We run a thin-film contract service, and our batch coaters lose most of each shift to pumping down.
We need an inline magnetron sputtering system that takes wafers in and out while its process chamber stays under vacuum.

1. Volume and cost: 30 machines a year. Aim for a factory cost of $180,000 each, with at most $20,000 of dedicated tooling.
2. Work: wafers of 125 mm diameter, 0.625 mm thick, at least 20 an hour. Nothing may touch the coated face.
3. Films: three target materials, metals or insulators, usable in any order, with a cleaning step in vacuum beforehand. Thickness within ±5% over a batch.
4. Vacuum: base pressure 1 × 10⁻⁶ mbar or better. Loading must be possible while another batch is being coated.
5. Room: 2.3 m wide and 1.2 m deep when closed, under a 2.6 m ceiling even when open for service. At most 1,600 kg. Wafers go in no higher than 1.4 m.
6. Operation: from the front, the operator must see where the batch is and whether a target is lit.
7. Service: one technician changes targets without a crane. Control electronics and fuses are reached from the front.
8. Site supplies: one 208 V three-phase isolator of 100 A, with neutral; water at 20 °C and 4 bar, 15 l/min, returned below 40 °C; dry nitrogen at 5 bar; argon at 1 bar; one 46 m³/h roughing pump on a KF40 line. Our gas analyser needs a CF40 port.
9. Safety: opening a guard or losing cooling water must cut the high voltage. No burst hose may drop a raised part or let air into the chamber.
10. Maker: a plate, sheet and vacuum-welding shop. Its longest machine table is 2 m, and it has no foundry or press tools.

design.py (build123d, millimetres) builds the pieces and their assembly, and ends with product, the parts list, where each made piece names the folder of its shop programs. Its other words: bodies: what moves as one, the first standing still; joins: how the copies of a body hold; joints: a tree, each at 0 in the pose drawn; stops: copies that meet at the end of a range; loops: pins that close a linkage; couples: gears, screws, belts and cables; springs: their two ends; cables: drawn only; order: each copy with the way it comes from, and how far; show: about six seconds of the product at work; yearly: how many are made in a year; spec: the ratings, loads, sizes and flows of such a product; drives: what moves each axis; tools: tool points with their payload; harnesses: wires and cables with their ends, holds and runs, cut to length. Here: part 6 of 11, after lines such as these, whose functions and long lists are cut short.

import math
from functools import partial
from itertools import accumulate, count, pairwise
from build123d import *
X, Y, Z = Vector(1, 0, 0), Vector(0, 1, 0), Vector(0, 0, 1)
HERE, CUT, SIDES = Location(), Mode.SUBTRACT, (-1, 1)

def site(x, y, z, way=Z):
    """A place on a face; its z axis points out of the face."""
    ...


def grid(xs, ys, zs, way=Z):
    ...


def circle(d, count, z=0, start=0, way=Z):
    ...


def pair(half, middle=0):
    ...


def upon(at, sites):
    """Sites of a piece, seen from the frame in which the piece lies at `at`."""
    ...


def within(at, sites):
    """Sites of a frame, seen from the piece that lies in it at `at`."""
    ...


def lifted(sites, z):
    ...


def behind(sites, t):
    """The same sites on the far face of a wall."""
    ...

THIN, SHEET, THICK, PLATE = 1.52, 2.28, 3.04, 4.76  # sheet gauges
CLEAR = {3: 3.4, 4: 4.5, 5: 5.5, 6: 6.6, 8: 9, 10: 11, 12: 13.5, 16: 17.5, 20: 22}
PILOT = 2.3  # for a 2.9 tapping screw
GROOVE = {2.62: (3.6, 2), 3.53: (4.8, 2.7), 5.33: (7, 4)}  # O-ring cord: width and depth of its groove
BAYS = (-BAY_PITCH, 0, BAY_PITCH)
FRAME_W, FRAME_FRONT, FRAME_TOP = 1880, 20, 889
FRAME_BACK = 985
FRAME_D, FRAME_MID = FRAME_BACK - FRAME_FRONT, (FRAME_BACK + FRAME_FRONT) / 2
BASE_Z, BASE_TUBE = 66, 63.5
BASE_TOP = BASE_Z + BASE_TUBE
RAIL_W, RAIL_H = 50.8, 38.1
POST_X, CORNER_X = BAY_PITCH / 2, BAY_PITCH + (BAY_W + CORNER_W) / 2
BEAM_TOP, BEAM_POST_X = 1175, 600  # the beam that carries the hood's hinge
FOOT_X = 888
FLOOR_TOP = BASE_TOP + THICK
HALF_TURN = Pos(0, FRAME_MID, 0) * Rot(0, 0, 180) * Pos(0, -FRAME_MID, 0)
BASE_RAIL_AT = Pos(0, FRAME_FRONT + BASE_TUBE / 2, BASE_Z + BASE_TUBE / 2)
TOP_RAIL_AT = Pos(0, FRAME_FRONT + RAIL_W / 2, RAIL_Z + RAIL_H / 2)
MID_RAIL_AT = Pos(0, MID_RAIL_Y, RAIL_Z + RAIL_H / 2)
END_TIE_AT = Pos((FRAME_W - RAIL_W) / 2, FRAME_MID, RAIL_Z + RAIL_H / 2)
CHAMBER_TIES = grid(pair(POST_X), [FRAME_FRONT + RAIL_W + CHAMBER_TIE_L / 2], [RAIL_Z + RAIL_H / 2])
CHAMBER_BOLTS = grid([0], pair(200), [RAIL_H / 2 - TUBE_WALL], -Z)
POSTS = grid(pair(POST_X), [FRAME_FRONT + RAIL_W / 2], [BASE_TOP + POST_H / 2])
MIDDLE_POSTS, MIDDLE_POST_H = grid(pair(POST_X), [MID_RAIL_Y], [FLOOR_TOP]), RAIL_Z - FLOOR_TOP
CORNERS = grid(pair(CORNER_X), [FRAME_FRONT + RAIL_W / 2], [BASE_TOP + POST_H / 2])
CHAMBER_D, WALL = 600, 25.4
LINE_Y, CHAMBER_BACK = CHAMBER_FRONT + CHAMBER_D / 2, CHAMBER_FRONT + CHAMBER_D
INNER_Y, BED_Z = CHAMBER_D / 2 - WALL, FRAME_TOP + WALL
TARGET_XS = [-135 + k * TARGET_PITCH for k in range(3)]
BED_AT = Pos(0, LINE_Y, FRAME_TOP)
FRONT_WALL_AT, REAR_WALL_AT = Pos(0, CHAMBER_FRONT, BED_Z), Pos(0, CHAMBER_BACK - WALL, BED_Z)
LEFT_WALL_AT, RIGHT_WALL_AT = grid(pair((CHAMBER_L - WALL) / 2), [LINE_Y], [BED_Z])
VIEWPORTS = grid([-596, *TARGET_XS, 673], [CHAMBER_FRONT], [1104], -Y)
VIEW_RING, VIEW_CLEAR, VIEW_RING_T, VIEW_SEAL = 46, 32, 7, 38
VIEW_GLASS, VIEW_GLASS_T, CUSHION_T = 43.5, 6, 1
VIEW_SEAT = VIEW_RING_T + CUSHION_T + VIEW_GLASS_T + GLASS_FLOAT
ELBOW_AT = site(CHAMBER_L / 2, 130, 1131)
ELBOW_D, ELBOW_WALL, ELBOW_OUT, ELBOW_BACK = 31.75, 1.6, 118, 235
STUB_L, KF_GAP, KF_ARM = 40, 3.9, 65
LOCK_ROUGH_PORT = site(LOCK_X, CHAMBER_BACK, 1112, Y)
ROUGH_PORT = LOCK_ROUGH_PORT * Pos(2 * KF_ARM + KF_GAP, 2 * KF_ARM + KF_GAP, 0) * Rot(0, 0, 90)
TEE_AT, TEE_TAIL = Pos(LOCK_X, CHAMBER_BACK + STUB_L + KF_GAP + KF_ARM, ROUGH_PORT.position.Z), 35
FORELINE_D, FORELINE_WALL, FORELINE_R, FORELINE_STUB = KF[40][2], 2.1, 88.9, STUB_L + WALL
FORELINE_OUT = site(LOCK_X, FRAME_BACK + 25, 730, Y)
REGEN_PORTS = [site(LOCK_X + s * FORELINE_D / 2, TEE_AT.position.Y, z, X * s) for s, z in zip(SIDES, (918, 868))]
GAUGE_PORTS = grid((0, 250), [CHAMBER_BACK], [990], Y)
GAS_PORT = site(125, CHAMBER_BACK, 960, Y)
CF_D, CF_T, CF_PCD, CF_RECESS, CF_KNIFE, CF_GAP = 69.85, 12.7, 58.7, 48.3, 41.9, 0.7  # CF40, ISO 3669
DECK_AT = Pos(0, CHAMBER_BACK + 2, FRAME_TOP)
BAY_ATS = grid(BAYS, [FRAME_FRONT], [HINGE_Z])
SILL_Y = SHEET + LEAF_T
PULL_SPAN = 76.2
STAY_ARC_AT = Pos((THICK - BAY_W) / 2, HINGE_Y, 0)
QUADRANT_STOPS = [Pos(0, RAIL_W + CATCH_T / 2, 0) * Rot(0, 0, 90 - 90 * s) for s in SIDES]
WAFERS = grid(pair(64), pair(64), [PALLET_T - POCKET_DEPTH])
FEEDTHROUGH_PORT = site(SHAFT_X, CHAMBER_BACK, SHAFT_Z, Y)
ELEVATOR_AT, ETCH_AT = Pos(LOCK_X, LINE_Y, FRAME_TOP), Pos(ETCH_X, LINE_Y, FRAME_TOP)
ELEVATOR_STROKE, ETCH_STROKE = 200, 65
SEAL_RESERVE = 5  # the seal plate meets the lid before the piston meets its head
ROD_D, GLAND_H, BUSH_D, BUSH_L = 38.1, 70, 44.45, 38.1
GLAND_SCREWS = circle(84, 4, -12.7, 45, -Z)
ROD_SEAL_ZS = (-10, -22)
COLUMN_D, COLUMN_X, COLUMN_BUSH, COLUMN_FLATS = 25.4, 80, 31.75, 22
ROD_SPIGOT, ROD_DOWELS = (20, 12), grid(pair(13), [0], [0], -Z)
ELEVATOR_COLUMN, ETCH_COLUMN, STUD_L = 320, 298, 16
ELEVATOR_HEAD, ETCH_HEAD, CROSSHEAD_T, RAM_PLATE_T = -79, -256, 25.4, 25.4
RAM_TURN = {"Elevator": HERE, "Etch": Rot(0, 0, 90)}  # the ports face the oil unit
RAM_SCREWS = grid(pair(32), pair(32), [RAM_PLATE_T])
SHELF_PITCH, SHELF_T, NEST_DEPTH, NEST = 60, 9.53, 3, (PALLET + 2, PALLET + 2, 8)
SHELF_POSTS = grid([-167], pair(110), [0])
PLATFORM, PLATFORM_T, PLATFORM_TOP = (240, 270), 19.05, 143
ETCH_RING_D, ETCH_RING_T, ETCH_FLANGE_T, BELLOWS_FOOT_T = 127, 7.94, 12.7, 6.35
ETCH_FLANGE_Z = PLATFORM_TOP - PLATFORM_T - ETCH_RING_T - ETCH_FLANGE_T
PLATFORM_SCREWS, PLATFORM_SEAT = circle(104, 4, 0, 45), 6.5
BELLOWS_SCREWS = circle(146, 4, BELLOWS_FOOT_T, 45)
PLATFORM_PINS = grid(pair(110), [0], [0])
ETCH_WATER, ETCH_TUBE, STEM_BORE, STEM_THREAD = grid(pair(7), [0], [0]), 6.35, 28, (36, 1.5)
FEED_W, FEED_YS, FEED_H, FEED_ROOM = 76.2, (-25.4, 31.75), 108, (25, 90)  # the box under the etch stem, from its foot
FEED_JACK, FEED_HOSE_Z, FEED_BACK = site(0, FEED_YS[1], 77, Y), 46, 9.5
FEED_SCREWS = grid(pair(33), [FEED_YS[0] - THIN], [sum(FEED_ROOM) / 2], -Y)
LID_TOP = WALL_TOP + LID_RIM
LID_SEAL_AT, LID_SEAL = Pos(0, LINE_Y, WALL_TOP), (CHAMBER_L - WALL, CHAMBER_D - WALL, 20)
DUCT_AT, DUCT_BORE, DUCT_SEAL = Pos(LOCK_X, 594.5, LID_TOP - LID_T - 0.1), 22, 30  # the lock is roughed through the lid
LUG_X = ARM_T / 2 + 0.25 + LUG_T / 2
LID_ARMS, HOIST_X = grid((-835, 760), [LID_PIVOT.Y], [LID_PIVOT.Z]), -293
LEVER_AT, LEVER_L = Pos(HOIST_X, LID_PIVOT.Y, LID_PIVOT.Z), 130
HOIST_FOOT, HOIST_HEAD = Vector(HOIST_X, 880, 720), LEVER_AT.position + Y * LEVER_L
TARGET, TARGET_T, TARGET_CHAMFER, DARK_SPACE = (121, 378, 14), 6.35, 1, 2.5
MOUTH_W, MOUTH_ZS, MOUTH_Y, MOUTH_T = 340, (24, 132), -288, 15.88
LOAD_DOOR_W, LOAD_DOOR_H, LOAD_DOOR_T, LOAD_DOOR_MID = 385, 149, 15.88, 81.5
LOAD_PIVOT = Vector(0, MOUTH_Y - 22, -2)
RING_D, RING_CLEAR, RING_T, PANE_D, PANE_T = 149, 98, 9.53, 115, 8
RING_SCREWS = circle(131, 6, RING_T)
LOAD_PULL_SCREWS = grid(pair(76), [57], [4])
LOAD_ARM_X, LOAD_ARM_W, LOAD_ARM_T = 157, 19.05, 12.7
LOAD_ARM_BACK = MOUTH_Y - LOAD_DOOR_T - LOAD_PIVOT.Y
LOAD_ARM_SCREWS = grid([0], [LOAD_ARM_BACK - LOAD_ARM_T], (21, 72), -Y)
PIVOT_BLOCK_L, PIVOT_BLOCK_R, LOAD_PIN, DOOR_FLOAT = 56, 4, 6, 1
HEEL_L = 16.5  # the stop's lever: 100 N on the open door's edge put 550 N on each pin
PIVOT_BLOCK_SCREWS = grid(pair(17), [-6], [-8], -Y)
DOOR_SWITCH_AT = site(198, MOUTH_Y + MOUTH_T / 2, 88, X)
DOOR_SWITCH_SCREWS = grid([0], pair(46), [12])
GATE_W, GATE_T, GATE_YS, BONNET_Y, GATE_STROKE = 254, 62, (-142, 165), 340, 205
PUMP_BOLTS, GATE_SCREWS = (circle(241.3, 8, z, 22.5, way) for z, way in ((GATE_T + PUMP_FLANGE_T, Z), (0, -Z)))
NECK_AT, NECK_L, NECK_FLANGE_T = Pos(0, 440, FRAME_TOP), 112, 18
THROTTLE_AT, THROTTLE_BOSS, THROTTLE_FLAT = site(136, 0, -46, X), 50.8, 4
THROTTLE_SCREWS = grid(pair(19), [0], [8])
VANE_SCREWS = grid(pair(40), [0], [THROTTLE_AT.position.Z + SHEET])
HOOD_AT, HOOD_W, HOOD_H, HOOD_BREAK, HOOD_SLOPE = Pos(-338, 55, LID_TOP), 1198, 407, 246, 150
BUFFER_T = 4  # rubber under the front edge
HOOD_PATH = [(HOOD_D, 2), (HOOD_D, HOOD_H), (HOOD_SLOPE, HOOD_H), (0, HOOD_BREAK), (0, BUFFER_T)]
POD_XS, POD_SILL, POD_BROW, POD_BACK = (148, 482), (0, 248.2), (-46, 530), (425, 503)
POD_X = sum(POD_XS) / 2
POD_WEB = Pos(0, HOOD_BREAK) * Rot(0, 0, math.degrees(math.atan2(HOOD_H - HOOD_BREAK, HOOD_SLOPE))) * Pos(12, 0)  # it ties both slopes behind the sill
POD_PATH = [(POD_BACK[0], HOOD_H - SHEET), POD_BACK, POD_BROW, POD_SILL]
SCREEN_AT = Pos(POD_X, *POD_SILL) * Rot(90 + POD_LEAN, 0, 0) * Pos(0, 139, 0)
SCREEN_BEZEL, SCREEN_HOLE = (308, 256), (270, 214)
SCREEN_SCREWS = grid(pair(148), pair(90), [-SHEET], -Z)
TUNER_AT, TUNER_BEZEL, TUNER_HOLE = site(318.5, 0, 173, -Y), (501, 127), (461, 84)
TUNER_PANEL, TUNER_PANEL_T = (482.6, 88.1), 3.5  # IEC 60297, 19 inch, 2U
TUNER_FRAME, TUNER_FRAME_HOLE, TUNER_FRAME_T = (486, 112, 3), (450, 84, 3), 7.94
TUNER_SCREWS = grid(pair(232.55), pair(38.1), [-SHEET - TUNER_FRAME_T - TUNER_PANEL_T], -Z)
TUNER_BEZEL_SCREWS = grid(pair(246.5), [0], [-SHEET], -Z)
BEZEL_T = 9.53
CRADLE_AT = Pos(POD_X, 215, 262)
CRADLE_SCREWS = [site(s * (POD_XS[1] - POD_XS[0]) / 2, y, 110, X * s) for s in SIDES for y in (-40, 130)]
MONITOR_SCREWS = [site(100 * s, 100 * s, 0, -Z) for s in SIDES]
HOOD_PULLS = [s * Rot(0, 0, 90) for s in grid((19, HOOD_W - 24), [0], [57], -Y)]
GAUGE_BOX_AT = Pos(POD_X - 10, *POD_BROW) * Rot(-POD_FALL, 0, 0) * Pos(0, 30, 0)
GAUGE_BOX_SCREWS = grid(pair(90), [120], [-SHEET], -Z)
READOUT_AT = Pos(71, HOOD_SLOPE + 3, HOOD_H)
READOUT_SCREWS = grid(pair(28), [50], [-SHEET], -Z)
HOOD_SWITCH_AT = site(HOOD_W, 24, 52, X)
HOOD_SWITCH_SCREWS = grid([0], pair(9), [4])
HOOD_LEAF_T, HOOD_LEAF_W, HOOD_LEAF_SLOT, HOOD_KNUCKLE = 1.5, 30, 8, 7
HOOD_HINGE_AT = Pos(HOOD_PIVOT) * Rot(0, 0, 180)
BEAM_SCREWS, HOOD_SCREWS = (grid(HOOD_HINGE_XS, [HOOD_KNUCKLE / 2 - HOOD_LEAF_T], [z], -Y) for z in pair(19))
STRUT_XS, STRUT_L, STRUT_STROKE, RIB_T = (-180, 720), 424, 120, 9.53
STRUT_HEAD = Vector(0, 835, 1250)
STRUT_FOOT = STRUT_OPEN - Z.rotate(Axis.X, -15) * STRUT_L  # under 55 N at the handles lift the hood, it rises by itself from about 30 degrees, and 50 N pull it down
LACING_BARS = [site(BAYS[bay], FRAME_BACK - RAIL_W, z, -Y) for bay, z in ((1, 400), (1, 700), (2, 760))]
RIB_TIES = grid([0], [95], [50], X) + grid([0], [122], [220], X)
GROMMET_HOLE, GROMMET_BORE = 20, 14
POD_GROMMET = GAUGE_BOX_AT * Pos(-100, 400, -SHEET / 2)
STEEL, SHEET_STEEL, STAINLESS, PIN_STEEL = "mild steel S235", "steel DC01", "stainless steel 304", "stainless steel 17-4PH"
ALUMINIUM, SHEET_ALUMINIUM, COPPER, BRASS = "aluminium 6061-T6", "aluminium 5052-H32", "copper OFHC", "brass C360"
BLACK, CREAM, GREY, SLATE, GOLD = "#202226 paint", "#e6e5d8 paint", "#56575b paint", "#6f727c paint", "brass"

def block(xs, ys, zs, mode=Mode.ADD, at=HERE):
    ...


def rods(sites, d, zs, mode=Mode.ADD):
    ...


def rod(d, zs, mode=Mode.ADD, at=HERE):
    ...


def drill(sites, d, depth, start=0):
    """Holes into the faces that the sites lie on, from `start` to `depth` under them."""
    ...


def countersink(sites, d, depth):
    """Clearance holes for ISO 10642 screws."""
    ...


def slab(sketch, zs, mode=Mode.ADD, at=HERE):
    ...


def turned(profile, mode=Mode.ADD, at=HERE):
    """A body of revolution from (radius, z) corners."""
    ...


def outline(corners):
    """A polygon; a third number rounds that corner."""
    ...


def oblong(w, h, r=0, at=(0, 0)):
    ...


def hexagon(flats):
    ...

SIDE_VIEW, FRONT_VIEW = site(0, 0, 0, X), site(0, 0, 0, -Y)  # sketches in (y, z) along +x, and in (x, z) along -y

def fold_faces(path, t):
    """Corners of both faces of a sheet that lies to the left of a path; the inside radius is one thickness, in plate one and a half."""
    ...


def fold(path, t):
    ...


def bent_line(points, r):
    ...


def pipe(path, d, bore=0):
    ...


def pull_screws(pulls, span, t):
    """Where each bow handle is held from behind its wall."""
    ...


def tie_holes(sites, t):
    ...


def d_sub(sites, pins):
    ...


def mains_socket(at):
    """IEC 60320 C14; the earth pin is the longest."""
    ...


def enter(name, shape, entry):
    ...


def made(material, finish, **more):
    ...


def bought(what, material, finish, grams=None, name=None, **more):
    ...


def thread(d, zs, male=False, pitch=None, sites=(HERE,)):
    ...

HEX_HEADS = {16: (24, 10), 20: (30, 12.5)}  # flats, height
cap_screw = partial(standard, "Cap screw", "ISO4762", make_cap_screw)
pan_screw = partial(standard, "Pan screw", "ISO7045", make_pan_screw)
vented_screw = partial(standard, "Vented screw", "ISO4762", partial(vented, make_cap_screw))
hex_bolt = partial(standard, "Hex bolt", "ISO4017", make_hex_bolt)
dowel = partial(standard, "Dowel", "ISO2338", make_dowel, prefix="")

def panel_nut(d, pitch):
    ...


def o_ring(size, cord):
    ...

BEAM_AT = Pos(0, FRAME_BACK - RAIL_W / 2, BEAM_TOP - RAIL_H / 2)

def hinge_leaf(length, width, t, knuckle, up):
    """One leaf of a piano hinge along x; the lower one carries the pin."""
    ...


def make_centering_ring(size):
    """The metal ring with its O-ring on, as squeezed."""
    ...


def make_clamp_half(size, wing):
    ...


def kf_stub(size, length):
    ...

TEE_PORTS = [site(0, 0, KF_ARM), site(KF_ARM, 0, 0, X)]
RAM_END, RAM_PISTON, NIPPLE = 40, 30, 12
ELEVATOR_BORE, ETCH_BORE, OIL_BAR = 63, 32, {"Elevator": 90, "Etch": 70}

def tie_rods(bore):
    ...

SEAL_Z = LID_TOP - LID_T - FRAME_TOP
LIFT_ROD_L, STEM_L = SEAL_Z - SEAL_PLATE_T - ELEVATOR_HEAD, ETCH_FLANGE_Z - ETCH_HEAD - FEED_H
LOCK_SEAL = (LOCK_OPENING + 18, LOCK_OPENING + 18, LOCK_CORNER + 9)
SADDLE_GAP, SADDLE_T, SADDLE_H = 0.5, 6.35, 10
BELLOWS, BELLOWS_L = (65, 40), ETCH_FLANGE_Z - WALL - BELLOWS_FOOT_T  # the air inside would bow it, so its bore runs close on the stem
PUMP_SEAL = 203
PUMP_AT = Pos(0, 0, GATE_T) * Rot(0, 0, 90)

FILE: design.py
@made(ALUMINIUM, "aluminium")
def make_window_ring():
    with BuildPart() as ring:
        turned([(RING_CLEAR / 2, 0), (RING_D / 2, 0), (RING_D / 2, RING_T - 1), (RING_D / 2 - 1, RING_T), (RING_CLEAR / 2 + 3, RING_T), (RING_CLEAR / 2, RING_T - 3)])
        countersink(RING_SCREWS, 4, RING_T)
    return ring.part


@bought("front-mounted pull, 152 centres", "zinc", "chrome")
def make_load_door_pull():
    x = LOAD_PULL_SCREWS[1].position.X
    with BuildPart() as handle:
        pipe(bent_line([(11 - x, 0, 2), (11 - x, 0, 34), (x - 11, 0, 34), (x - 11, 0, 2)], 14), 9)
        for s in SIDES:
            slab(oblong(26, 19, 3, (s * (x - 4), 0)), (0, 4))
        countersink(grid(pair(x), [0], [4]), 4, 4)
    return handle.part


@made(ALUMINIUM, "aluminium")
def make_door_arm():
    """Its heel meets the lid's edge when the door lies level; the pin's slot lets the door lie flat on its seal before that is squeezed."""
    heel, front = LOAD_PIVOT.Y + CHAMBER_D / 2, LOAD_ARM_BACK - LOAD_ARM_T
    with BuildPart() as arm:
        slab(outline([(-HEEL_L, heel), (LOAD_ARM_BACK, heel, 6), (LOAD_ARM_BACK, 88), (front, 88, 3), (front, 11, 10), (-HEEL_L, -2, 3)]), pair(LOAD_ARM_W / 2), at=SIDE_VIEW)
        slab(outline([(0, heel), (8, heel), (8, heel + 5)]), pair(LOAD_ARM_W), CUT, SIDE_VIEW)
        with BuildSketch(Plane(SIDE_VIEW)), Locations((DOOR_FLOAT / 2, 0)):
            SlotCenterToCenter(DOOR_FLOAT, LOAD_PIN + 0.1)
        extrude(amount=LOAD_ARM_W, both=True, mode=CUT)
        countersink(LOAD_ARM_SCREWS, 5, LOAD_ARM_T)
    return arm.part


@made(STAINLESS, "stainless")
def make_pivot_block():
    edge = -CHAMBER_D / 2 - LOAD_PIVOT.Y
    with BuildPart() as piece:
        slab(outline([(-6, -13), (edge, -13), (edge, 6), (-6, 6, PIVOT_BLOCK_R)]), pair(PIVOT_BLOCK_L / 2), at=SIDE_VIEW)
        rod(LOAD_PIN - 0.02, pair(PIVOT_BLOCK_L), CUT, SIDE_VIEW)
        drill(PIVOT_BLOCK_SCREWS, CLEAR[4], 20)
    return piece.part


@bought("proximity switch in a slim housing with a side-looking head, 4 mm on any metal, door shut, 24 V, three-wire PNP, normally open, 0.4 A", "aluminium", "aluminium")
def make_door_switch():
    """Its head faces the edge of the shut door, 1.5 off."""
    head = Pos(-(MOUTH_T + LOAD_DOOR_T) / 2, -6, 0)
    with BuildPart() as switch:
        slab(oblong(16, 110, 3), (0, 12))
        slab(oblong(16, 64, 3), (12, 17))
        slab(oblong(18, 14, 2, (2, 0)), (2, 12), at=head)
        rod(12, (LOAD_DOOR_W / 2 + 1.5 - DOOR_SWITCH_AT.position.X, 2), at=head)
        drill(DOOR_SWITCH_SCREWS, CLEAR[4], 12)
    return switch.part


# ---------------------------------------------------------------- hood
def web_edge(gap, over):
    """Two corners of a cut square through the hood's slope, beyond the web."""
    return [tuple((POD_WEB * Pos(gap, v)).position)[:2] for v in (over, -10)]


@made(SHEET_ALUMINIUM, CREAM)
def make_hood():
    with BuildPart() as hood:
        slab(fold(HOOD_PATH, SHEET), (0, HOOD_W), at=SIDE_VIEW)
        slab(outline([*web_edge(0, 5), (POD_BACK[0], HOOD_BREAK), (POD_BACK[0], HOOD_H), (0, HOOD_H)]), POD_XS, CUT, SIDE_VIEW)
        slab(oblong(*TUNER_HOLE, 1), (-SHEET, 0), CUT, TUNER_AT)
        drill(upon(TUNER_AT, TUNER_BEZEL_SCREWS) + upon(READOUT_AT, READOUT_SCREWS), CLEAR[3], 8)
        drill(pull_screws(HOOD_PULLS, PULL_SPAN, SHEET), CLEAR[4], SHEET)
        drill(within(HOOD_AT, upon(HOOD_HINGE_AT, HOOD_SCREWS)), 4, 6)
    return hood.part


@made(SHEET_ALUMINIUM, CREAM)
def make_hood_cheek():
    with BuildPart() as cheek:
        slab(outline(fold_faces(HOOD_PATH, SHEET)[1]), pair(SHEET / 2), at=SIDE_VIEW)
        drill(upon(Pos(-HOOD_W, 0, 0) * HOOD_SWITCH_AT, HOOD_SWITCH_SCREWS), PILOT, 12)
        rod(6, pair(SHEET), CUT, Pos(-HOOD_W, 0, 0) * HOOD_SWITCH_AT)
    return cheek.part


@bought("self-adhesive edge buffer, L section 12 x 14, 40 Shore A, 1190 long", "silicone", "#b9bab4 plastic")
def make_hood_buffer():
    with BuildPart() as buffer:
        slab(outline([(0, 0, 1.5), (12, 0, 1.5), (12, 6), (5, 14), (SHEET, 14), (SHEET, BUFFER_T), (0, BUFFER_T)]), (4, HOOD_W - 4), at=SIDE_VIEW)
    return buffer.part


@made(ALUMINIUM, GOLD)
def make_hood_rib():
    """It takes the push of a gas spring."""
    back, top = FRAME_BACK - SHEET - STRUT_HEAD.Y, LID_TOP + HOOD_H - 10 - STRUT_HEAD.Z
    with BuildPart() as rib:
        slab(outline([(-14, -14, 12), (back, LID_TOP + 8 - STRUT_HEAD.Z), (back, top), (back - 25, top), (-14, 10, 12)]), (-RIB_T, 0), at=SIDE_VIEW)
        tie_holes(RIB_TIES, RIB_T)
        drill([SIDE_VIEW], 8, RIB_T)
    return rib.part


@made(SHEET_ALUMINIUM, CREAM)
def make_screen_pod():
    with BuildPart() as pod:
        slab(fold(POD_PATH, SHEET), POD_XS, at=SIDE_VIEW)
        slab(oblong(*SCREEN_HOLE, 1), (-SHEET, 0), CUT, SCREEN_AT)
        drill(upon(SCREEN_AT, SCREEN_SCREWS), CLEAR[3], SHEET)
        drill(upon(GAUGE_BOX_AT, GAUGE_BOX_SCREWS), CLEAR[4], SHEET)
        rod(GROMMET_HOLE, pair(SHEET), CUT, POD_GROMMET)
    return pod.part


@made(SHEET_ALUMINIUM, CREAM)
def make_pod_cheek():
    with BuildPart() as cheek:
        slab(outline(fold_faces(POD_PATH, SHEET)[1] + [*web_edge(0.5, 0.1), (HOOD_SLOPE, HOOD_H - 55), (POD_BACK[0] - SHEET, HOOD_H - 55)]), pair(SHEET / 2), at=SIDE_VIEW)
        rods(upon(CRADLE_AT, CRADLE_SCREWS[:2]), CLEAR[3], pair(POD_X), CUT)
    return cheek.part


@made(SHEET_ALUMINIUM, BLACK)
def make_monitor_cradle():
    half = (POD_XS[1] - POD_XS[0]) / 2 - SHEET
    with BuildPart() as cradle:
        slab(fold([(-half, 130), (-half, 0), (half, 0), (half, 130)], SHEET), (-150, 200), at=FRONT_VIEW)
        drill(MONITOR_SCREWS, CLEAR[4], SHEET)
        drill(CRADLE_SCREWS, PILOT, 2 * SHEET)
    return cradle.part


def bezel(outer, hole, screws):
    """A frame whose four faces fall toward the opening."""
    slab(oblong(*outer, 1), (0, BEZEL_T))
    loft([Pos(0, 0, 2.5) * oblong(*hole), Pos(0, 0, BEZEL_T) * oblong(outer[0] - 5, outer[1] - 5)], ruled=True, mode=CUT)
    slab(oblong(*hole), (0, 2.5), CUT)
    rods([Pos(s.position.X, s.position.Y, 0) for s in screws], 3, (0, 6), CUT)


@made(ALUMINIUM, "steel")
def make_screen_bezel():
    with BuildPart() as frame:
        bezel(SCREEN_BEZEL, SCREEN_HOLE, SCREEN_SCREWS)
    return frame.part


@made(ALUMINIUM, "aluminium")
def make_tuner_bezel():
    with BuildPart() as frame:
        bezel(TUNER_BEZEL, TUNER_HOLE, TUNER_BEZEL_SCREWS)
    return frame.part


@made(SHEET_ALUMINIUM, CREAM)
def make_tuner_frame():
    """The seat of a 19-inch panel, inside the hood."""
    with BuildPart() as frame:
        slab(oblong(*TUNER_FRAME), (-SHEET - TUNER_FRAME_T, -SHEET))
        slab(oblong(*TUNER_FRAME_HOLE), (-SHEET - TUNER_FRAME_T, -SHEET), CUT)
        drill(TUNER_SCREWS, 5, TUNER_PANEL_T + TUNER_FRAME_T)
    return frame.part


MONITOR, MONITOR_FACE, TUBE_FACE = "CRT monitor 12 inch, 120 V 40 W", site(8, -180, 140, -Y), (246, 170, 10)
MONITOR_INLET, MONITOR_VIDEO = site(60, 135, 70, Y), site(-50, 145, 70, Y)


@bought(MONITOR, "plastic and electronics", "#b4b4a4 plastic", 900, threads=thread(4, (0, -10), sites=MONITOR_SCREWS))
def make_monitor_base():
    with BuildPart() as base:
        slab(oblong(284, 322, 8, (0, -22)), (14, 46))
        slab(oblong(240, 240, 20), (0, 14))
        block((-86, -60), (-189, -183), (28, 43))  # power button
        drill(MONITOR_SCREWS, 4, 10)
    return base.part


@bought(MONITOR, "plastic and electronics", "black plastic", 6000)
def make_monitor_case():
    with BuildPart() as case:
        block(pair(142), (-180, -90), (46, 234))
        loft([site(0, -90, 140, Y) * oblong(284, 188), site(0, 135, 116, Y) * oblong(190, 140)], ruled=True)
        slab(oblong(TUBE_FACE[0] + 3, TUBE_FACE[1] + 3, TUBE_FACE[2]), (-6, 0), CUT, MONITOR_FACE)
        rod(9.6, (-10, 0), at=MONITOR_VIDEO)
        mains_socket(MONITOR_INLET)
    return case.part


@bought(MONITOR, "glass", "#14123c plastic")
def make_monitor_screen():
    with BuildPart() as screen:
        slab(oblong(*TUBE_FACE), (-6, 6))
        rod(1600, pair(100), Mode.INTERSECT, site(0, 0, 5 - 800, Y))
    return screen.part


TUNER_INLET, TUNER_CONTROL = site(100, 15, -220, -Z), site(40, 15, -226, -Z)


@bought("RF tuning controller, 19 inch, 2U, 120 V 30 W", "aluminium and electronics", "#474c58 paint", 4200)
def make_tuner_case():
    with BuildPart() as case:
        slab(oblong(*TUNER_PANEL), (-TUNER_PANEL_T, 0))
        block(pair(214), pair(42), (-220, -TUNER_PANEL_T))
        for x in (-204, -26, 32, 152):
            block(pair(0.5, x), pair(45), (-0.8, 0), CUT)  # seams between its plug-ins
        for at in grid([73], (5, 25), [0]) + [site(-121, 11, 0), site(-186, 15, 0), site(-186, -24, 0)]:
            turned([(0, 0), (4, 0), (4, 1.5), (2.5, 1.5), (2.5, 5, 2), (0, 5)], at=at)  # lamps
        for x in (-150, -52):  # twin meters
            slab(oblong(38, 62, 1.5, (x, -2)), (0, 5))
            for y in pair(14, -2):
                block(pair(15, x), pair(12, y), (3, 5), CUT)
        for at in [site(82, -25, 0)] + grid([196], (-22, 1, 24), [0]):  # knobs
            turned([(0, 0), (11, 0), (10, 7), (0, 7)], at=at)
            slab(oblong(6, 21, 2), (7, 15), at=at * Rot(0, 0, 35))
        mains_socket(TUNER_INLET)
        d_sub([TUNER_CONTROL], 15)
        for at in TUNER_SCREWS:
            slab(oblong(10.3, 6.8, 3.3, tuple(at.position)[:2]), (-TUNER_PANEL_T, 0), CUT)
    return case.part


GAUGE_BOX, GAUGE_DISPLAY = "ion gauge controller, bench case, 120 V 50 W", site(12, 0, 56, -Y)
GAUGE_INLET, GAUGE_OUTPUTS, GAUGE_TUBES, GAUGE_ION = grid((-105, -60, -10, 40), [246], [30], Y)


@bought(GAUGE_BOX, "steel and electronics", "white paint", 3000, threads=thread(4, (-SHEET, -SHEET - 10), sites=GAUGE_BOX_SCREWS))
def make_gauge_controller():
    with BuildPart() as box:
        slab(oblong(268, 90, 4, (0, 45)), (-240, 0), at=FRONT_VIEW)
        block(pair(29), pair(20), (-2, 0), CUT, GAUGE_DISPLAY)
        rods(grid((-6, 6, 18, 30), [0], [14], -Y), 7, (0, 2))  # buttons
        rod(12, (-6, 0), at=GAUGE_INLET)  # M12, S-coded
        d_sub([GAUGE_OUTPUTS], 9)
        d_sub([GAUGE_TUBES], 15)
        rod(17, (-6, 0), at=GAUGE_ION)
        drill(GAUGE_BOX_SCREWS, 4, SHEET + 10)
    return box.part


def display(w, h):
    block(pair(w / 2), pair(h / 2), (-2, 1))
    block(pair(w / 2 - 5), pair(h / 4), (0.4, 1), CUT)


@bought(GAUGE_BOX, "plastic", "#767c84 plastic")
def make_gauge_display():
    with BuildPart() as face:
        display(58, 40)
    return face.part


READOUT, READOUT_DISPLAY = "cryopump temperature readout, 24 V 2 W", site(0, 0, 23, -Y)
READOUT_SOCKETS = grid(pair(20), [108], [15], Y)


@bought(READOUT, "aluminium and electronics", "aluminium", 280, threads=thread(3, (-SHEET, -SHEET - 8), sites=READOUT_SCREWS))
def make_readout_case():
    with BuildPart() as case:
        slab(oblong(91, 46, 3, (0, 23)), (-100, 0), at=FRONT_VIEW)
        block(pair(29), pair(12), (-2, 0), CUT, READOUT_DISPLAY)
        rods(grid(pair(39), [0], [23], -Y), 4, (0, 1))
        rods(READOUT_SOCKETS, 8, (-8, 0))
        drill(READOUT_SCREWS, 3, SHEET + 8)
    return case.part


@bought(READOUT, "plastic", "black plastic")
def make_readout_display():
    with BuildPart() as face:
        display(58, 24)
    return face.part


@bought("magnetic safety switch, hood shut, 24 V", "plastic", "dark grey plastic")
def make_hood_switch():
    with BuildPart() as switch:
        slab(oblong(16, 32, 3), (0, 7))
        drill(HOOD_SWITCH_SCREWS, 3.2, 4)
        rods(HOOD_SWITCH_SCREWS, 6.5, (0, 3), CUT)
    return switch.part


@bought("coded magnet for a safety switch, on a post with M6 stud", "plastic and NdFeB", "dark grey plastic", 25, threads=thread(6, (0, -9), True))
def make_hood_magnet():
    with BuildPart() as magnet:
        rod(6, (-9, 0))
        slab(hexagon(10), (0, 26))
        rod(14, (26, 46))
    return magnet.part


HOOD_HINGE = "piano hinge 60 x 1.5, 1100 long, with slotted holes, steel"


def hood_leaf(screws, up):
    """Its slots take up the scatter of the tapped holes over the hood's length."""
    hinge_leaf(1100, HOOD_LEAF_W, HOOD_LEAF_T, HOOD_KNUCKLE, up)
    with BuildSketch(mode=Mode.PRIVATE) as slot:
        SlotOverall(HOOD_LEAF_SLOT, CLEAR[4])
    for at in screws:
        slab(slot.sketch, (-HOOD_LEAF_T, 0), CUT, at)


@bought(HOOD_HINGE, STEEL, "zinc steel")
def make_hood_hinge_fixed_leaf():
    with BuildPart() as leaf:
        hood_leaf(BEAM_SCREWS, False)
    return leaf.part


@bought(HOOD_HINGE, STEEL, "zinc steel")
def make_hood_hinge_moving_leaf():
    with BuildPart() as leaf:
        hood_leaf(HOOD_SCREWS, True)
    return leaf.part


GAS_SPRING, STRUT_MOUTH = f"gas spring with eyes 10/22, stroke {STRUT_STROKE}, length {STRUT_L}, 560 N, damped both ways over its whole stroke", 275


def spring_eye(way):
    slab(outline([(-9, -9 * way, 8.5), (9, -9 * way, 8.5), (9, 20 * way), (-9, 20 * way)]), pair(5), at=SIDE_VIEW)
    rod(16, pair(12), at=SIDE_VIEW)
    rod(10.05, pair(12), CUT, SIDE_VIEW)


@bought(GAS_SPRING, STEEL, "black paint")
def make_gas_spring_tube():
    with BuildPart() as tube:
        turned([(0, 20), (11, 20, 3), (11, STRUT_MOUTH, 2), (5.03, STRUT_MOUTH), (5.03, STRUT_MOUTH - 20), (9.5, STRUT_MOUTH - 20), (9.5, 30), (0, 30)])
        spring_eye(1)
    return tube.part


@bought(GAS_SPRING, "steel C45", "chrome")
def make_gas_spring_rod():
    piston = STRUT_MOUTH - 20 - STRUT_L
    with BuildPart() as piece:
        turned([(0, -20), (5, -20), (5, piston), (9.45, piston), (9.45, piston - 12), (0, piston - 12)])
        spring_eye(-1)
    return piece.part


# ---------------------------------------------------------------- places, in the order of assembly
PLACES, BODIES, ORDER, JOINS = {}, {"frame": []}, [], []
JOINTS, STOPS, LOOPS, DRIVES, EARTH_SCREWS = [], [], [], [], {}


def listed(v):
    return [round(c, 4) for c in v]


def join(kind, these, those):
    """Copy to copy; where one list is the shorter, each of its copies takes as many of the other's in turn."""
    count = max(len(these), len(those))
    JOINS.extend([these[k * len(these) // count], those[k * len(those) // count], kind] for k in range(count))


class Stage:
    """A list of assembly steps, with the body that new copies belong to and the frame in which they are placed."""

    def __init__(self, steps, body="frame", at=HERE, name=None):
        self.steps, self.body, self.at, self.name = steps, body, at, name

    def on(self, at=HERE, body=None):
        return Stage(self.steps, body or self.body, self.at * at, self.name)

    def point(self, p):
        return listed((self.at * Pos(Vector(p))).position)

    def way(self, v):
        return listed(((self.at * Pos(v)).position - self.at.position).normalized())

    def add(self, piece, sites=(HERE,)):
        places = PLACES.setdefault(piece, [])
        names = [f"{piece}-{len(places) + k + 1}" for k in range(len(sites))]
        places.extend(upon(self.at, sites))
        BODIES.setdefault(self.body, []).extend(names)
        return names

    def step(self, names, way=Z, travel=60, **how):
        if "in_place" in how or not any("put" in step for step in self.steps):
            self.steps.append({"put": names, **how})
        elif isinstance(way, list):
            self.steps.append({"put": names, "path": [listed(Vector(self.way(move)) * move.length) for move in way], **how})
        else:
            self.steps.append({"put": names, "from": self.way(way), "travel": travel, **how})
        return list(names)

    def put(self, piece, sites=(HERE,), way=Z, travel=60, **how):
        return self.step(self.add(piece, sites), way, travel, **how)

    def insert(self, piece, sites, travel=60, side=1, then=None, singly=False):
        """Each copy comes along its own axis: screws, nuts, pins and panel parts. `then` leads on to the open."""
        names, ways = self.add(piece, sites), [tuple(listed(Plane(s).z_dir * side)) for s in sites]
        for way in dict.fromkeys(ways):
            alike = [n for n, w in zip(names, ways) if w == way]
            for batch in [[n] for n in alike] if singly else [alike]:
                self.step(batch, Vector(way) if then is None else [Vector(way) * travel, then], travel)
        return names

    def screw(self, kind, size, sites, places=(HERE,), **how):
        return self.insert(kind(*size), [at * s for at in places for s in sites], **{"travel": size[-1] + 2, **how})

    def seal(self, sites, size, cord):
        return self.insert(o_ring(size, cord), lifted(sites, cord / 2 - GROOVE[cord][1]), 20)

    def from_behind(self, piece, sites, t, nut):
        self.insert(piece, lifted(sites, -t), 30, -1)
        self.insert(panel_nut(*nut), sites, 30)

    def from_front(self, piece, sites, t, nut, travel=40):
        names = self.insert(piece, sites, travel + 5)
        self.insert(panel_nut(*nut), behind(sites, t), travel)
        return names

    def aside(self, name, at=HERE, body=None):
        group = Stage([], body or self.body, self.at * at, name)
        self.steps.append({"group": name, "steps": group.steps})
        return group

    def mount(self, group, way=Z, travel=100):
        self.step([f"@{group.name}"], way, travel)

    def joint(self, name, kind, at, axis, span=None, **more):
        JOINTS.append({"name": name, "type": kind, "on": self.body, "moves": name, "at": self.point(at), "axis": self.way(axis), **({"range": list(span)} if span else {}), **more})


def stop(joint, at, one, other):
    STOPS.append({"joint": joint, "at": at, "between": [one, other]})


def drive(joint, by, rated, speed, **more):
    DRIVES.append({"joint": joint, "by": by, "rated": rated, "peak": rated, "speed": speed, **more})

def fit_frame(shop):
    rails = shop.put("Front base rail", [BASE_RAIL_AT])
    ties = shop.put("Base tie", grid((BASE_TUBE / 2 - FRAME_W / 2, *pair(POST_X), FRAME_W / 2 - BASE_TUBE / 2), [FRAME_MID], [BASE_Z + BASE_TUBE / 2]), Y)
    rails += shop.put("Rear base rail", [HALF_TURN * BASE_RAIL_AT], Y)
    feet = [at * s for at in (BASE_RAIL_AT, HALF_TURN * BASE_RAIL_AT) for s in grid(pair(FOOT_X), [0], [0])]
    join("weld", shop.put("Foot bush", feet, -Z, 70), rails)
    floors = shop.put("Bay floor", grid(BAYS, [FRAME_MID], [FLOOR_TOP]))
    join("weld", floors, ties[:3])
    join("weld", floors, ties[1:])
    join("weld", shop.put("Sill bar", grid(BAYS, [FRAME_FRONT + SILL_Y + SHEET], [BASE_TOP])), rails[:1])
    posts = shop.put("Bay post", POSTS + upon(HALF_TURN, POSTS))
    corners = shop.put("Corner post", CORNERS + upon(HALF_TURN, CORNERS))
    props = shop.put("Middle post", MIDDLE_POSTS)
    join("weld", props, floors[:2])
    join("weld", props, floors[1:])
    bars = shop.put("Lacing bar", LACING_BARS, Y)
    for these, rear_post in ((bars[:2], posts[3]), (bars, posts[2]), (bars[2:], corners[2])):
        join("weld", these, [rear_post])
    join("weld", shop.put("Hoist lug", [Pos(HOIST_FOOT + X * x) for x in pair(LUG_X)], -Y), posts[3:])
    tops = shop.put("Front top rail", [TOP_RAIL_AT]) + shop.put("Rear top rail", [HALF_TURN * TOP_RAIL_AT])
    ends = shop.put("End tie", [END_TIE_AT, HALF_TURN * END_TIE_AT])
    middle = shop.put("Middle rail", [MID_RAIL_AT])
    under = shop.put("Chamber tie", CHAMBER_TIES)
    join("weld", shop.put("Rear deck", [DECK_AT]), middle + tops[1:])
    stubs = shop.put("Beam post", grid(pair(BEAM_POST_X), [FRAME_BACK - RAIL_W / 2], [FRAME_TOP]))
    join("weld", shop.put("Quadrant stop", upon(BAY_ATS[2], QUADRANT_STOPS), Y), [posts[1], corners[1]])
    arcs = shop.put("Stay arc", [at * STAY_ARC_AT for at in BAY_ATS[:2]], X)
    join("weld", arcs + arcs, [corners[0], posts[0], *floors[:2]])
    join("weld", shop.put("Strut lug", [Pos(STRUT_FOOT + X * x) for x in STRUT_XS]), tops[1:])
    join("weld", stubs, shop.put("Hood beam", [BEAM_AT]))
    for these, those in ((ties, rails[:1]), (ties, rails[1:]), (posts, rails), (corners, rails), (posts, tops), (corners, tops), (ends, tops[:1]), (ends, tops[1:]), (ends, middle), (props, middle), (under, middle), (under, tops[:1]), (stubs, tops[1:])):
        join("weld", these, those)  # MIG
    shop.insert("Foot nut", behind(feet, BASE_TUBE / 2), 20)
    shop.screw(hex_bolt, (16, 90), [site(s.position.X, s.position.Y, HEX_HEADS[16][1], -Z) for s in feet])
    join("press", shop.insert("Tube plug", [at * site(s * FRAME_W / 2, 0, 0, X * s) for at in (BASE_RAIL_AT, HALF_TURN * BASE_RAIL_AT) for s in SIDES]), rails)


def fit_chamber(shop):
    tub = shop.aside("chamber")
    floor = tub.put("Chamber floor", [BED_AT])
    front, rear = tub.put("Front wall", [FRONT_WALL_AT]), tub.put("Rear wall", [REAR_WALL_AT])
    ends = tub.put("Left wall", [LEFT_WALL_AT], -X) + tub.put("Right wall", [RIGHT_WALL_AT], X)
    # TIG: an unbroken fillet inside seals each seam; outside, stitches 5 deep over half its length take the air's moment, and are dressed flush
    for these, those in ((front + rear + ends, floor), (ends, front), (ends, rear)):
        join("weld", these, those)
    join("weld", front + rear + ends, tub.put("Chamber rim", [LID_SEAL_AT]))  # a butt seam, dressed flush inside too, where the lid's step passes
    stubs = tub.insert(kf_stub(40, STUB_L + WALL), lifted([ROUGH_PORT, LOCK_ROUGH_PORT], STUB_L)) + tub.insert(kf_stub(25, STUB_L + WALL), lifted(GAUGE_PORTS, STUB_L))
    outer, *others = [at * Pos(x, 0, 0) for at in LID_ARMS + [LEVER_AT] for x in pair(LUG_X)]
    lugs = tub.put("Plunger lug", [outer], Y) + tub.put("Lid lug", others, Y)
    stubs += tub.insert("Gas inlet", [GAS_PORT]) + tub.insert("Drive port", [FEEDTHROUGH_PORT])
    join("weld", stubs + lugs + tub.put("Lock duct", [DUCT_AT], -Y), rear)
    elbow = tub.put("Analyser stub", [ELBOW_AT * site(ELBOW_OUT, 0, 0, X)], X) + tub.put("Analyser tube", [ELBOW_AT * site(ELBOW_OUT, 0, 0, -Y) * Rot(0, 0, 180)], Y)
    port = ELBOW_AT * site(ELBOW_OUT, ELBOW_BACK, 0, Y)
    join("weld", ends[1:] + elbow, elbow + tub.insert("Analyser flange", [port]))
    under = tub.on(NECK_AT)
    neck = under.put("Pump neck", way=-Z)
    join("weld", neck, floor + under.insert("Throttle boss", [THROTTLE_AT]) + under.put("Neck flange", [Pos(0, 0, -NECK_L - NECK_FLANGE_T)], -Z))
    shop.mount(tub, Z, 450)
    shop.screw(cap_screw, (10, 16), CHAMBER_BOLTS, CHAMBER_TIES, travel=60, singly=True)

    shop.seal(lifted(VIEWPORTS, -VIEW_SEAT), VIEW_SEAL, 2.62)
    shop.insert("Viewport glass", lifted(VIEWPORTS, -VIEW_RING_T - CUSHION_T))
    shop.insert("Viewport cushion", lifted(VIEWPORTS, -VIEW_RING_T))
    shop.insert("Viewport ring", VIEWPORTS)
    fit_conflat(shop.on(port), lambda stage, at: stage.put("Analyser blank", [at]))


def fit_conflat(port, fit_mate):
    port.put("Copper gasket", [Pos(0, 0, CF_GAP / 2)])
    fit_mate(port, site(0, 0, CF_GAP, -Z))
    port.screw(cap_screw, (6, 25), circle(CF_PCD, 6, CF_GAP + CF_T), singly=True)


def fit_centering_ring(port, size):
    entry = {"bought": f"centering ring KF{size}, stainless with FKM O-ring", "material": STAINLESS, "finish": "black rubber"}
    port.put(enter(f"Centering ring KF{size}", partial(make_centering_ring, size), entry), [Pos(0, 0, KF_GAP / 2)], Z, 20)


def fit_clamp(port, size, flanges):
    for name, wing, way in ((f"Clamp jaw KF{size}", False, Y), (f"Clamp nut jaw KF{size}", True, -Y)):
        enter(name, partial(make_clamp_half, size, wing), {"bought": f"KF clamp KF{size}, hinged, wing nut", "material": "aluminium", "finish": "aluminium"})
        join("clamp", port.put(name, [Pos(0, 0, KF_GAP / 2) * Rot(0, 0, 180 * wing)], way, 32), flanges)


def fit_clamped(port, size, piece, stub, seat=HERE):
    """A unit on a KF flange, with its centering ring and clamp."""
    fit_centering_ring(port, size)
    unit = port.put(piece, [Pos(0, 0, KF_GAP) * seat], Z, 20)
    fit_clamp(port, size, unit + [stub])
    return unit


def fit_roughing(shop):
    """Both valves are clamped to the foreline on the bench, and go onto the rear wall together."""
    ports = lifted([LOCK_ROUGH_PORT, ROUGH_PORT], STUB_L)
    for at in ports:
        fit_centering_ring(shop.on(at), 40)
    bench = shop.aside("foreline")
    line, tee = bench.put("Foreline"), bench.put("Foreline tee", [TEE_AT])
    join("weld", tee + bench.insert(kf_stub(40, FORELINE_STUB), [FORELINE_OUT]) + bench.insert("Foreline nipple", REGEN_PORTS), line)  # TIG, purged
    valves = []
    for at, arm in zip(ports, upon(TEE_AT, TEE_PORTS)):
        valves += fit_clamped(bench.on(arm), 40, "Roughing valve", tee[0], (arm * Pos(0, 0, KF_GAP)).inverse() * at * Pos(0, 0, KF_GAP))
    shop.mount(bench, [Y * 10, -Z * 340, Y * 350])
    for at, valve, stub in zip(ports, valves, ("Stub KF40x65-2", "Stub KF40x65-1")):
        fit_clamp(shop.on(at), 40, [valve, stub])


def fit_pump(port, name, screw, flange_t):
    """A gate valve and its cryopump."""
    body, plate = port.add("Gate body"), port.on(body=name).add("Gate plate")
    port.step(body + plate, Z, 30)
    port.insert(screw, lifted(GATE_SCREWS, flange_t), flange_t + 19, singly=True)
    port.seal([Pos(0, 0, GATE_T)], PUMP_SEAL, 3.53)
    port.put("Cryopump vessel", [PUMP_AT], Z, 20)
    port.screw(hex_bolt, (20, 45), [at * Rot(0, 0, 30) for at in PUMP_BOLTS], singly=True)
    port.joint(name, "slide", (0, 0, GATE_T / 2), Y, (0, GATE_STROKE))
    drive(name, body + plate, 1000, 100)


def fit_main_pump(shop):
    neck = shop.on(NECK_AT)
    vane = neck.on(body="throttle")
    neck.insert(o_ring(13.6, 2.62), lifted([THROTTLE_AT], -10), 20)
    shaft = vane.put("Throttle shaft", [THROTTLE_AT], X, 200)
    join("snap", vane.put("Throttle clip", [THROTTLE_AT], -Z, 30), shaft)
    vane.put("Throttle vane", [Pos(0, 0, THROTTLE_AT.position.Z)], Z, 350)
    vane.screw(pan_screw, (4, 8), VANE_SCREWS)
    actuator = neck.step(neck.add("Throttle actuator", [THROTTLE_AT]) + vane.add("Throttle rotor", [THROTTLE_AT]), [X * 25, -Z * 200])
    neck.screw(cap_screw, (5, 16), THROTTLE_SCREWS, [THROTTLE_AT])
    neck.joint("throttle", "hinge", THROTTLE_AT.position, X, (0, 90))
    drive("throttle", actuator, 5, 90)
    port = neck.on(Pos(0, 0, -NECK_L - NECK_FLANGE_T) * Rot(0, 180, 0))
    port.seal([HERE], PUMP_SEAL, 3.53)
    fit_pump(port, "main gate", cap_screw(10, 35), NECK_FLANGE_T)
    join("rests", shop.put("Catch pan", [Pos(TARGET_XS[1], LINE_Y, BED_Z)], Z, 260), ["Chamber floor-1"])


def fit_gland(under, name, sealed=True):
    gland = under.aside(f"{name} gland")
    join("press", gland.put("Lift gland"), gland.put("Rod bush", [Pos(0, 0, -GLAND_H)], -Z))
    if sealed:
        gland.put(o_ring(ROD_D + 2.3, 3.53), grid([0], [0], ROD_SEAL_ZS))
        gland.seal([HERE], 54, 3.53)
    under.mount(gland, -Z, 40)
    under.screw(cap_screw, (8, 25), GLAND_SCREWS, travel=100)


def fit_ram(under, name, length, head, span, bore, heights):
    """Columns, crosshead and oil cylinder of a lift, with a switch for each height at which it stops."""
    kind = name.split()[0].capitalize()
    under.put(f"{kind} column", grid(pair(COLUMN_X), [0], [0]), -Z, 100)
    cross = under.aside(f"{name} crosshead", Pos(0, 0, head), name)
    join("press", cross.put("Crosshead"), cross.put("Column bush", grid(pair(COLUMN_X), [0], [0])))
    under.mount(cross, -Z, length + head + 10)
    ram = under.aside(f"{name} ram", Pos(0, 0, -length - RAM_PLATE_T))
    cylinder = ram.step(ram.add(f"{kind} cylinder", [RAM_TURN[kind]]) + under.on(body=name).add(f"{kind} piston", [Pos(0, 0, head - CROSSHEAD_T)]))
    ram.put("Ram plate", travel=length + head + 80)
    ram.screw(cap_screw, (10, 45), RAM_SCREWS)
    for k, height in enumerate(heights):
        tie_rod = ram.on(RAM_TURN[kind] * tie_rods(bore)[2 + k % 2] * Pos(0, 0, height - span[1] - RAM_END - RAM_PISTON / 2))
        join("clamp", tie_rod.put("Height switch", way=X, travel=30), cylinder[:1])
    under.mount(ram, [-Z * 60, -Y * 160, Z * 40, -Y * 300])
    under.screw(cap_screw, (12, 65), grid(pair(COLUMN_X), [0], [-length - RAM_PLATE_T], -Z))
    under.joint(name, "slide", (0, 0, -GLAND_H), Z, span)
    drive(name, cylinder, round(math.pi * bore**2 / 4 * OIL_BAR[kind] / 10, -2), 35, brake=True)  # a pilot check valve holds it


def fit_elevator(shop):
    under = shop.on(ELEVATOR_AT)
    fit_gland(under, "elevator")
    cage = under.aside("elevator", Pos(0, 0, SEAL_Z), "elevator")
    plate = cage.put("Seal plate")
    foot = cage.on(Pos(0, 0, ELEVATOR_HEAD - SEAL_Z))
    stem = foot.put("Lift rod", way=-Z)
    join("weld", stem, plate)  # TIG, in two stitches, so that the spigot's hole is pumped out
    join("press", foot.insert(dowel(5, 16), lifted(ROD_DOWELS, -9), 20), stem)
    join("snap", cage.seal([HERE], LOCK_SEAL, 5.33), plate)
    for level in range(2):
        cage.put("Shelf post", lifted(SHELF_POSTS, level * SHELF_PITCH))
        cage.put("Elevator shelf", [Pos(0, 0, (level + 1) * SHELF_PITCH)])
    cage.screw(vented_screw, (8, 130), lifted(SHELF_POSTS, 2 * SHELF_PITCH))
    under.mount(cage, Z, 400)
    fit_ram(under, "elevator", ELEVATOR_COLUMN, ELEVATOR_HEAD, (-ELEVATOR_STROKE, 0), ELEVATOR_BORE, [height - SEAL_RESERVE for height in ELEVATOR_HEIGHTS])


def fit_etch_feed(box, tubes):
    box.put("Stem bush", [Pos(0, 0, -ETCH_HEAD)], [-Z * 340, -Y * 420])
    box.put("Stem nut", [Pos(0, 0, FEED_H)], -Z, 70)
    case = box.put("Feed box", way=-Z, travel=70)
    join("press", box.insert(dowel(5, 16), lifted(ROD_DOWELS, -9), 20), case)
    middle = Pos(0, 0, FEED_JACK.position.Z)
    box.put("Feed saddle", [middle], [Y * 4, -Z * 30, -Y * 60])
    box.insert("Feed jack", [FEED_JACK], 50)
    box.put("Feed saddle", [middle * Rot(0, 0, 180)], -Y)
    box.insert("Brass nut", [middle * site(0, -SADDLE_GAP - SADDLE_T, 0, -Y)])
    join("crimp", box.put("Feed elbow", lifted(ETCH_WATER, FEED_HOSE_Z), [-Z * 14.5, -Y * 60]), tubes)  # their collets grip, and let go again
    box.put("Feed cover", way=-Y, travel=20)
    box.screw(pan_screw, (4, 10), FEED_SCREWS)


def fit_etch_lift(shop):
    under = shop.on(ETCH_AT)
    fit_gland(under, "etch lift", sealed=False)  # the bellows seals this lift
    head = under.aside("etch head", Pos(0, 0, ETCH_FLANGE_Z), "etch lift")
    flange, stem = head.put("Etch flange"), head.put("Etch stem", [Pos(0, 0, -STEM_L)], -Z)
    casing = head.put("Etch casing", [Pos(0, 0, ETCH_FLANGE_T - THIN)])
    join("weld", stem + casing, flange)
    join("weld", head.put("Etch guard", [Pos(0, 0, PLATFORM_TOP - DARK_SPACE - ETCH_FLANGE_Z)]), casing)
    foot = head.on(Pos(0, 0, -BELLOWS_L - BELLOWS_FOOT_T), "frame")
    join("weld", foot.put("Etch bellows", [Pos(0, 0, BELLOWS_FOOT_T)], -Z, 300), foot.put("Bellows foot", way=-Z, travel=300))  # its other end is welded to the etch flange
    foot.seal([site(0, 0, 0, -Z)], 106, 3.53)
    head.seal([Pos(0, 0, ETCH_FLANGE_T)], 54, 3.53)
    head.put("Etch insulator", [Pos(0, 0, ETCH_FLANGE_T)])
    head.seal([Pos(0, 0, ETCH_FLANGE_T + ETCH_RING_T)], 54, 3.53)
    table = head.aside("etch platform", Pos(0, 0, ETCH_FLANGE_T + ETCH_RING_T))
    platform, cover = table.put("Etch platform"), table.put("Platform cover", [Pos(0, 0, PLATFORM_T)])
    tubes = table.put("Etch water tube", ETCH_WATER, -Z)
    join("braze", cover + tubes, platform)
    join("press", table.put(dowel(5, 16), lifted(PLATFORM_PINS, PLATFORM_T - 13)), cover)
    head.mount(table, Z, 320)
    wells = lifted(PLATFORM_SCREWS, ETCH_FLANGE_T + ETCH_RING_T + PLATFORM_SEAT)
    head.insert("Insulating bush", wells, 30)
    head.screw(vented_screw, (6, 30), lifted(wells, 4), travel=45)  # earthed; their heads lie a dark space from the wells' walls and from the pallet that covers them
    under.mount(head, Z, 480)
    for screws, way in ((BELLOWS_SCREWS[:2], Y), (BELLOWS_SCREWS[2:], -Y)):
        under.screw(vented_screw, (6, 16), lifted(screws, WALL), then=way * 120)
    fit_etch_feed(under.on(Pos(0, 0, ETCH_HEAD), "etch lift"), tubes)
    fit_ram(under, "etch lift", ETCH_COLUMN, ETCH_HEAD, (0, ETCH_STROKE), ETCH_BORE, (0, ETCH_STROKE))


def fit_pallet(stage, support, loaded=False):
    pallet = stage.put("Pallet", travel=20)
    join("rests", pallet, support)
    if loaded:
        join("rests", stage.put("Wafer", WAFERS, travel=10), pallet)
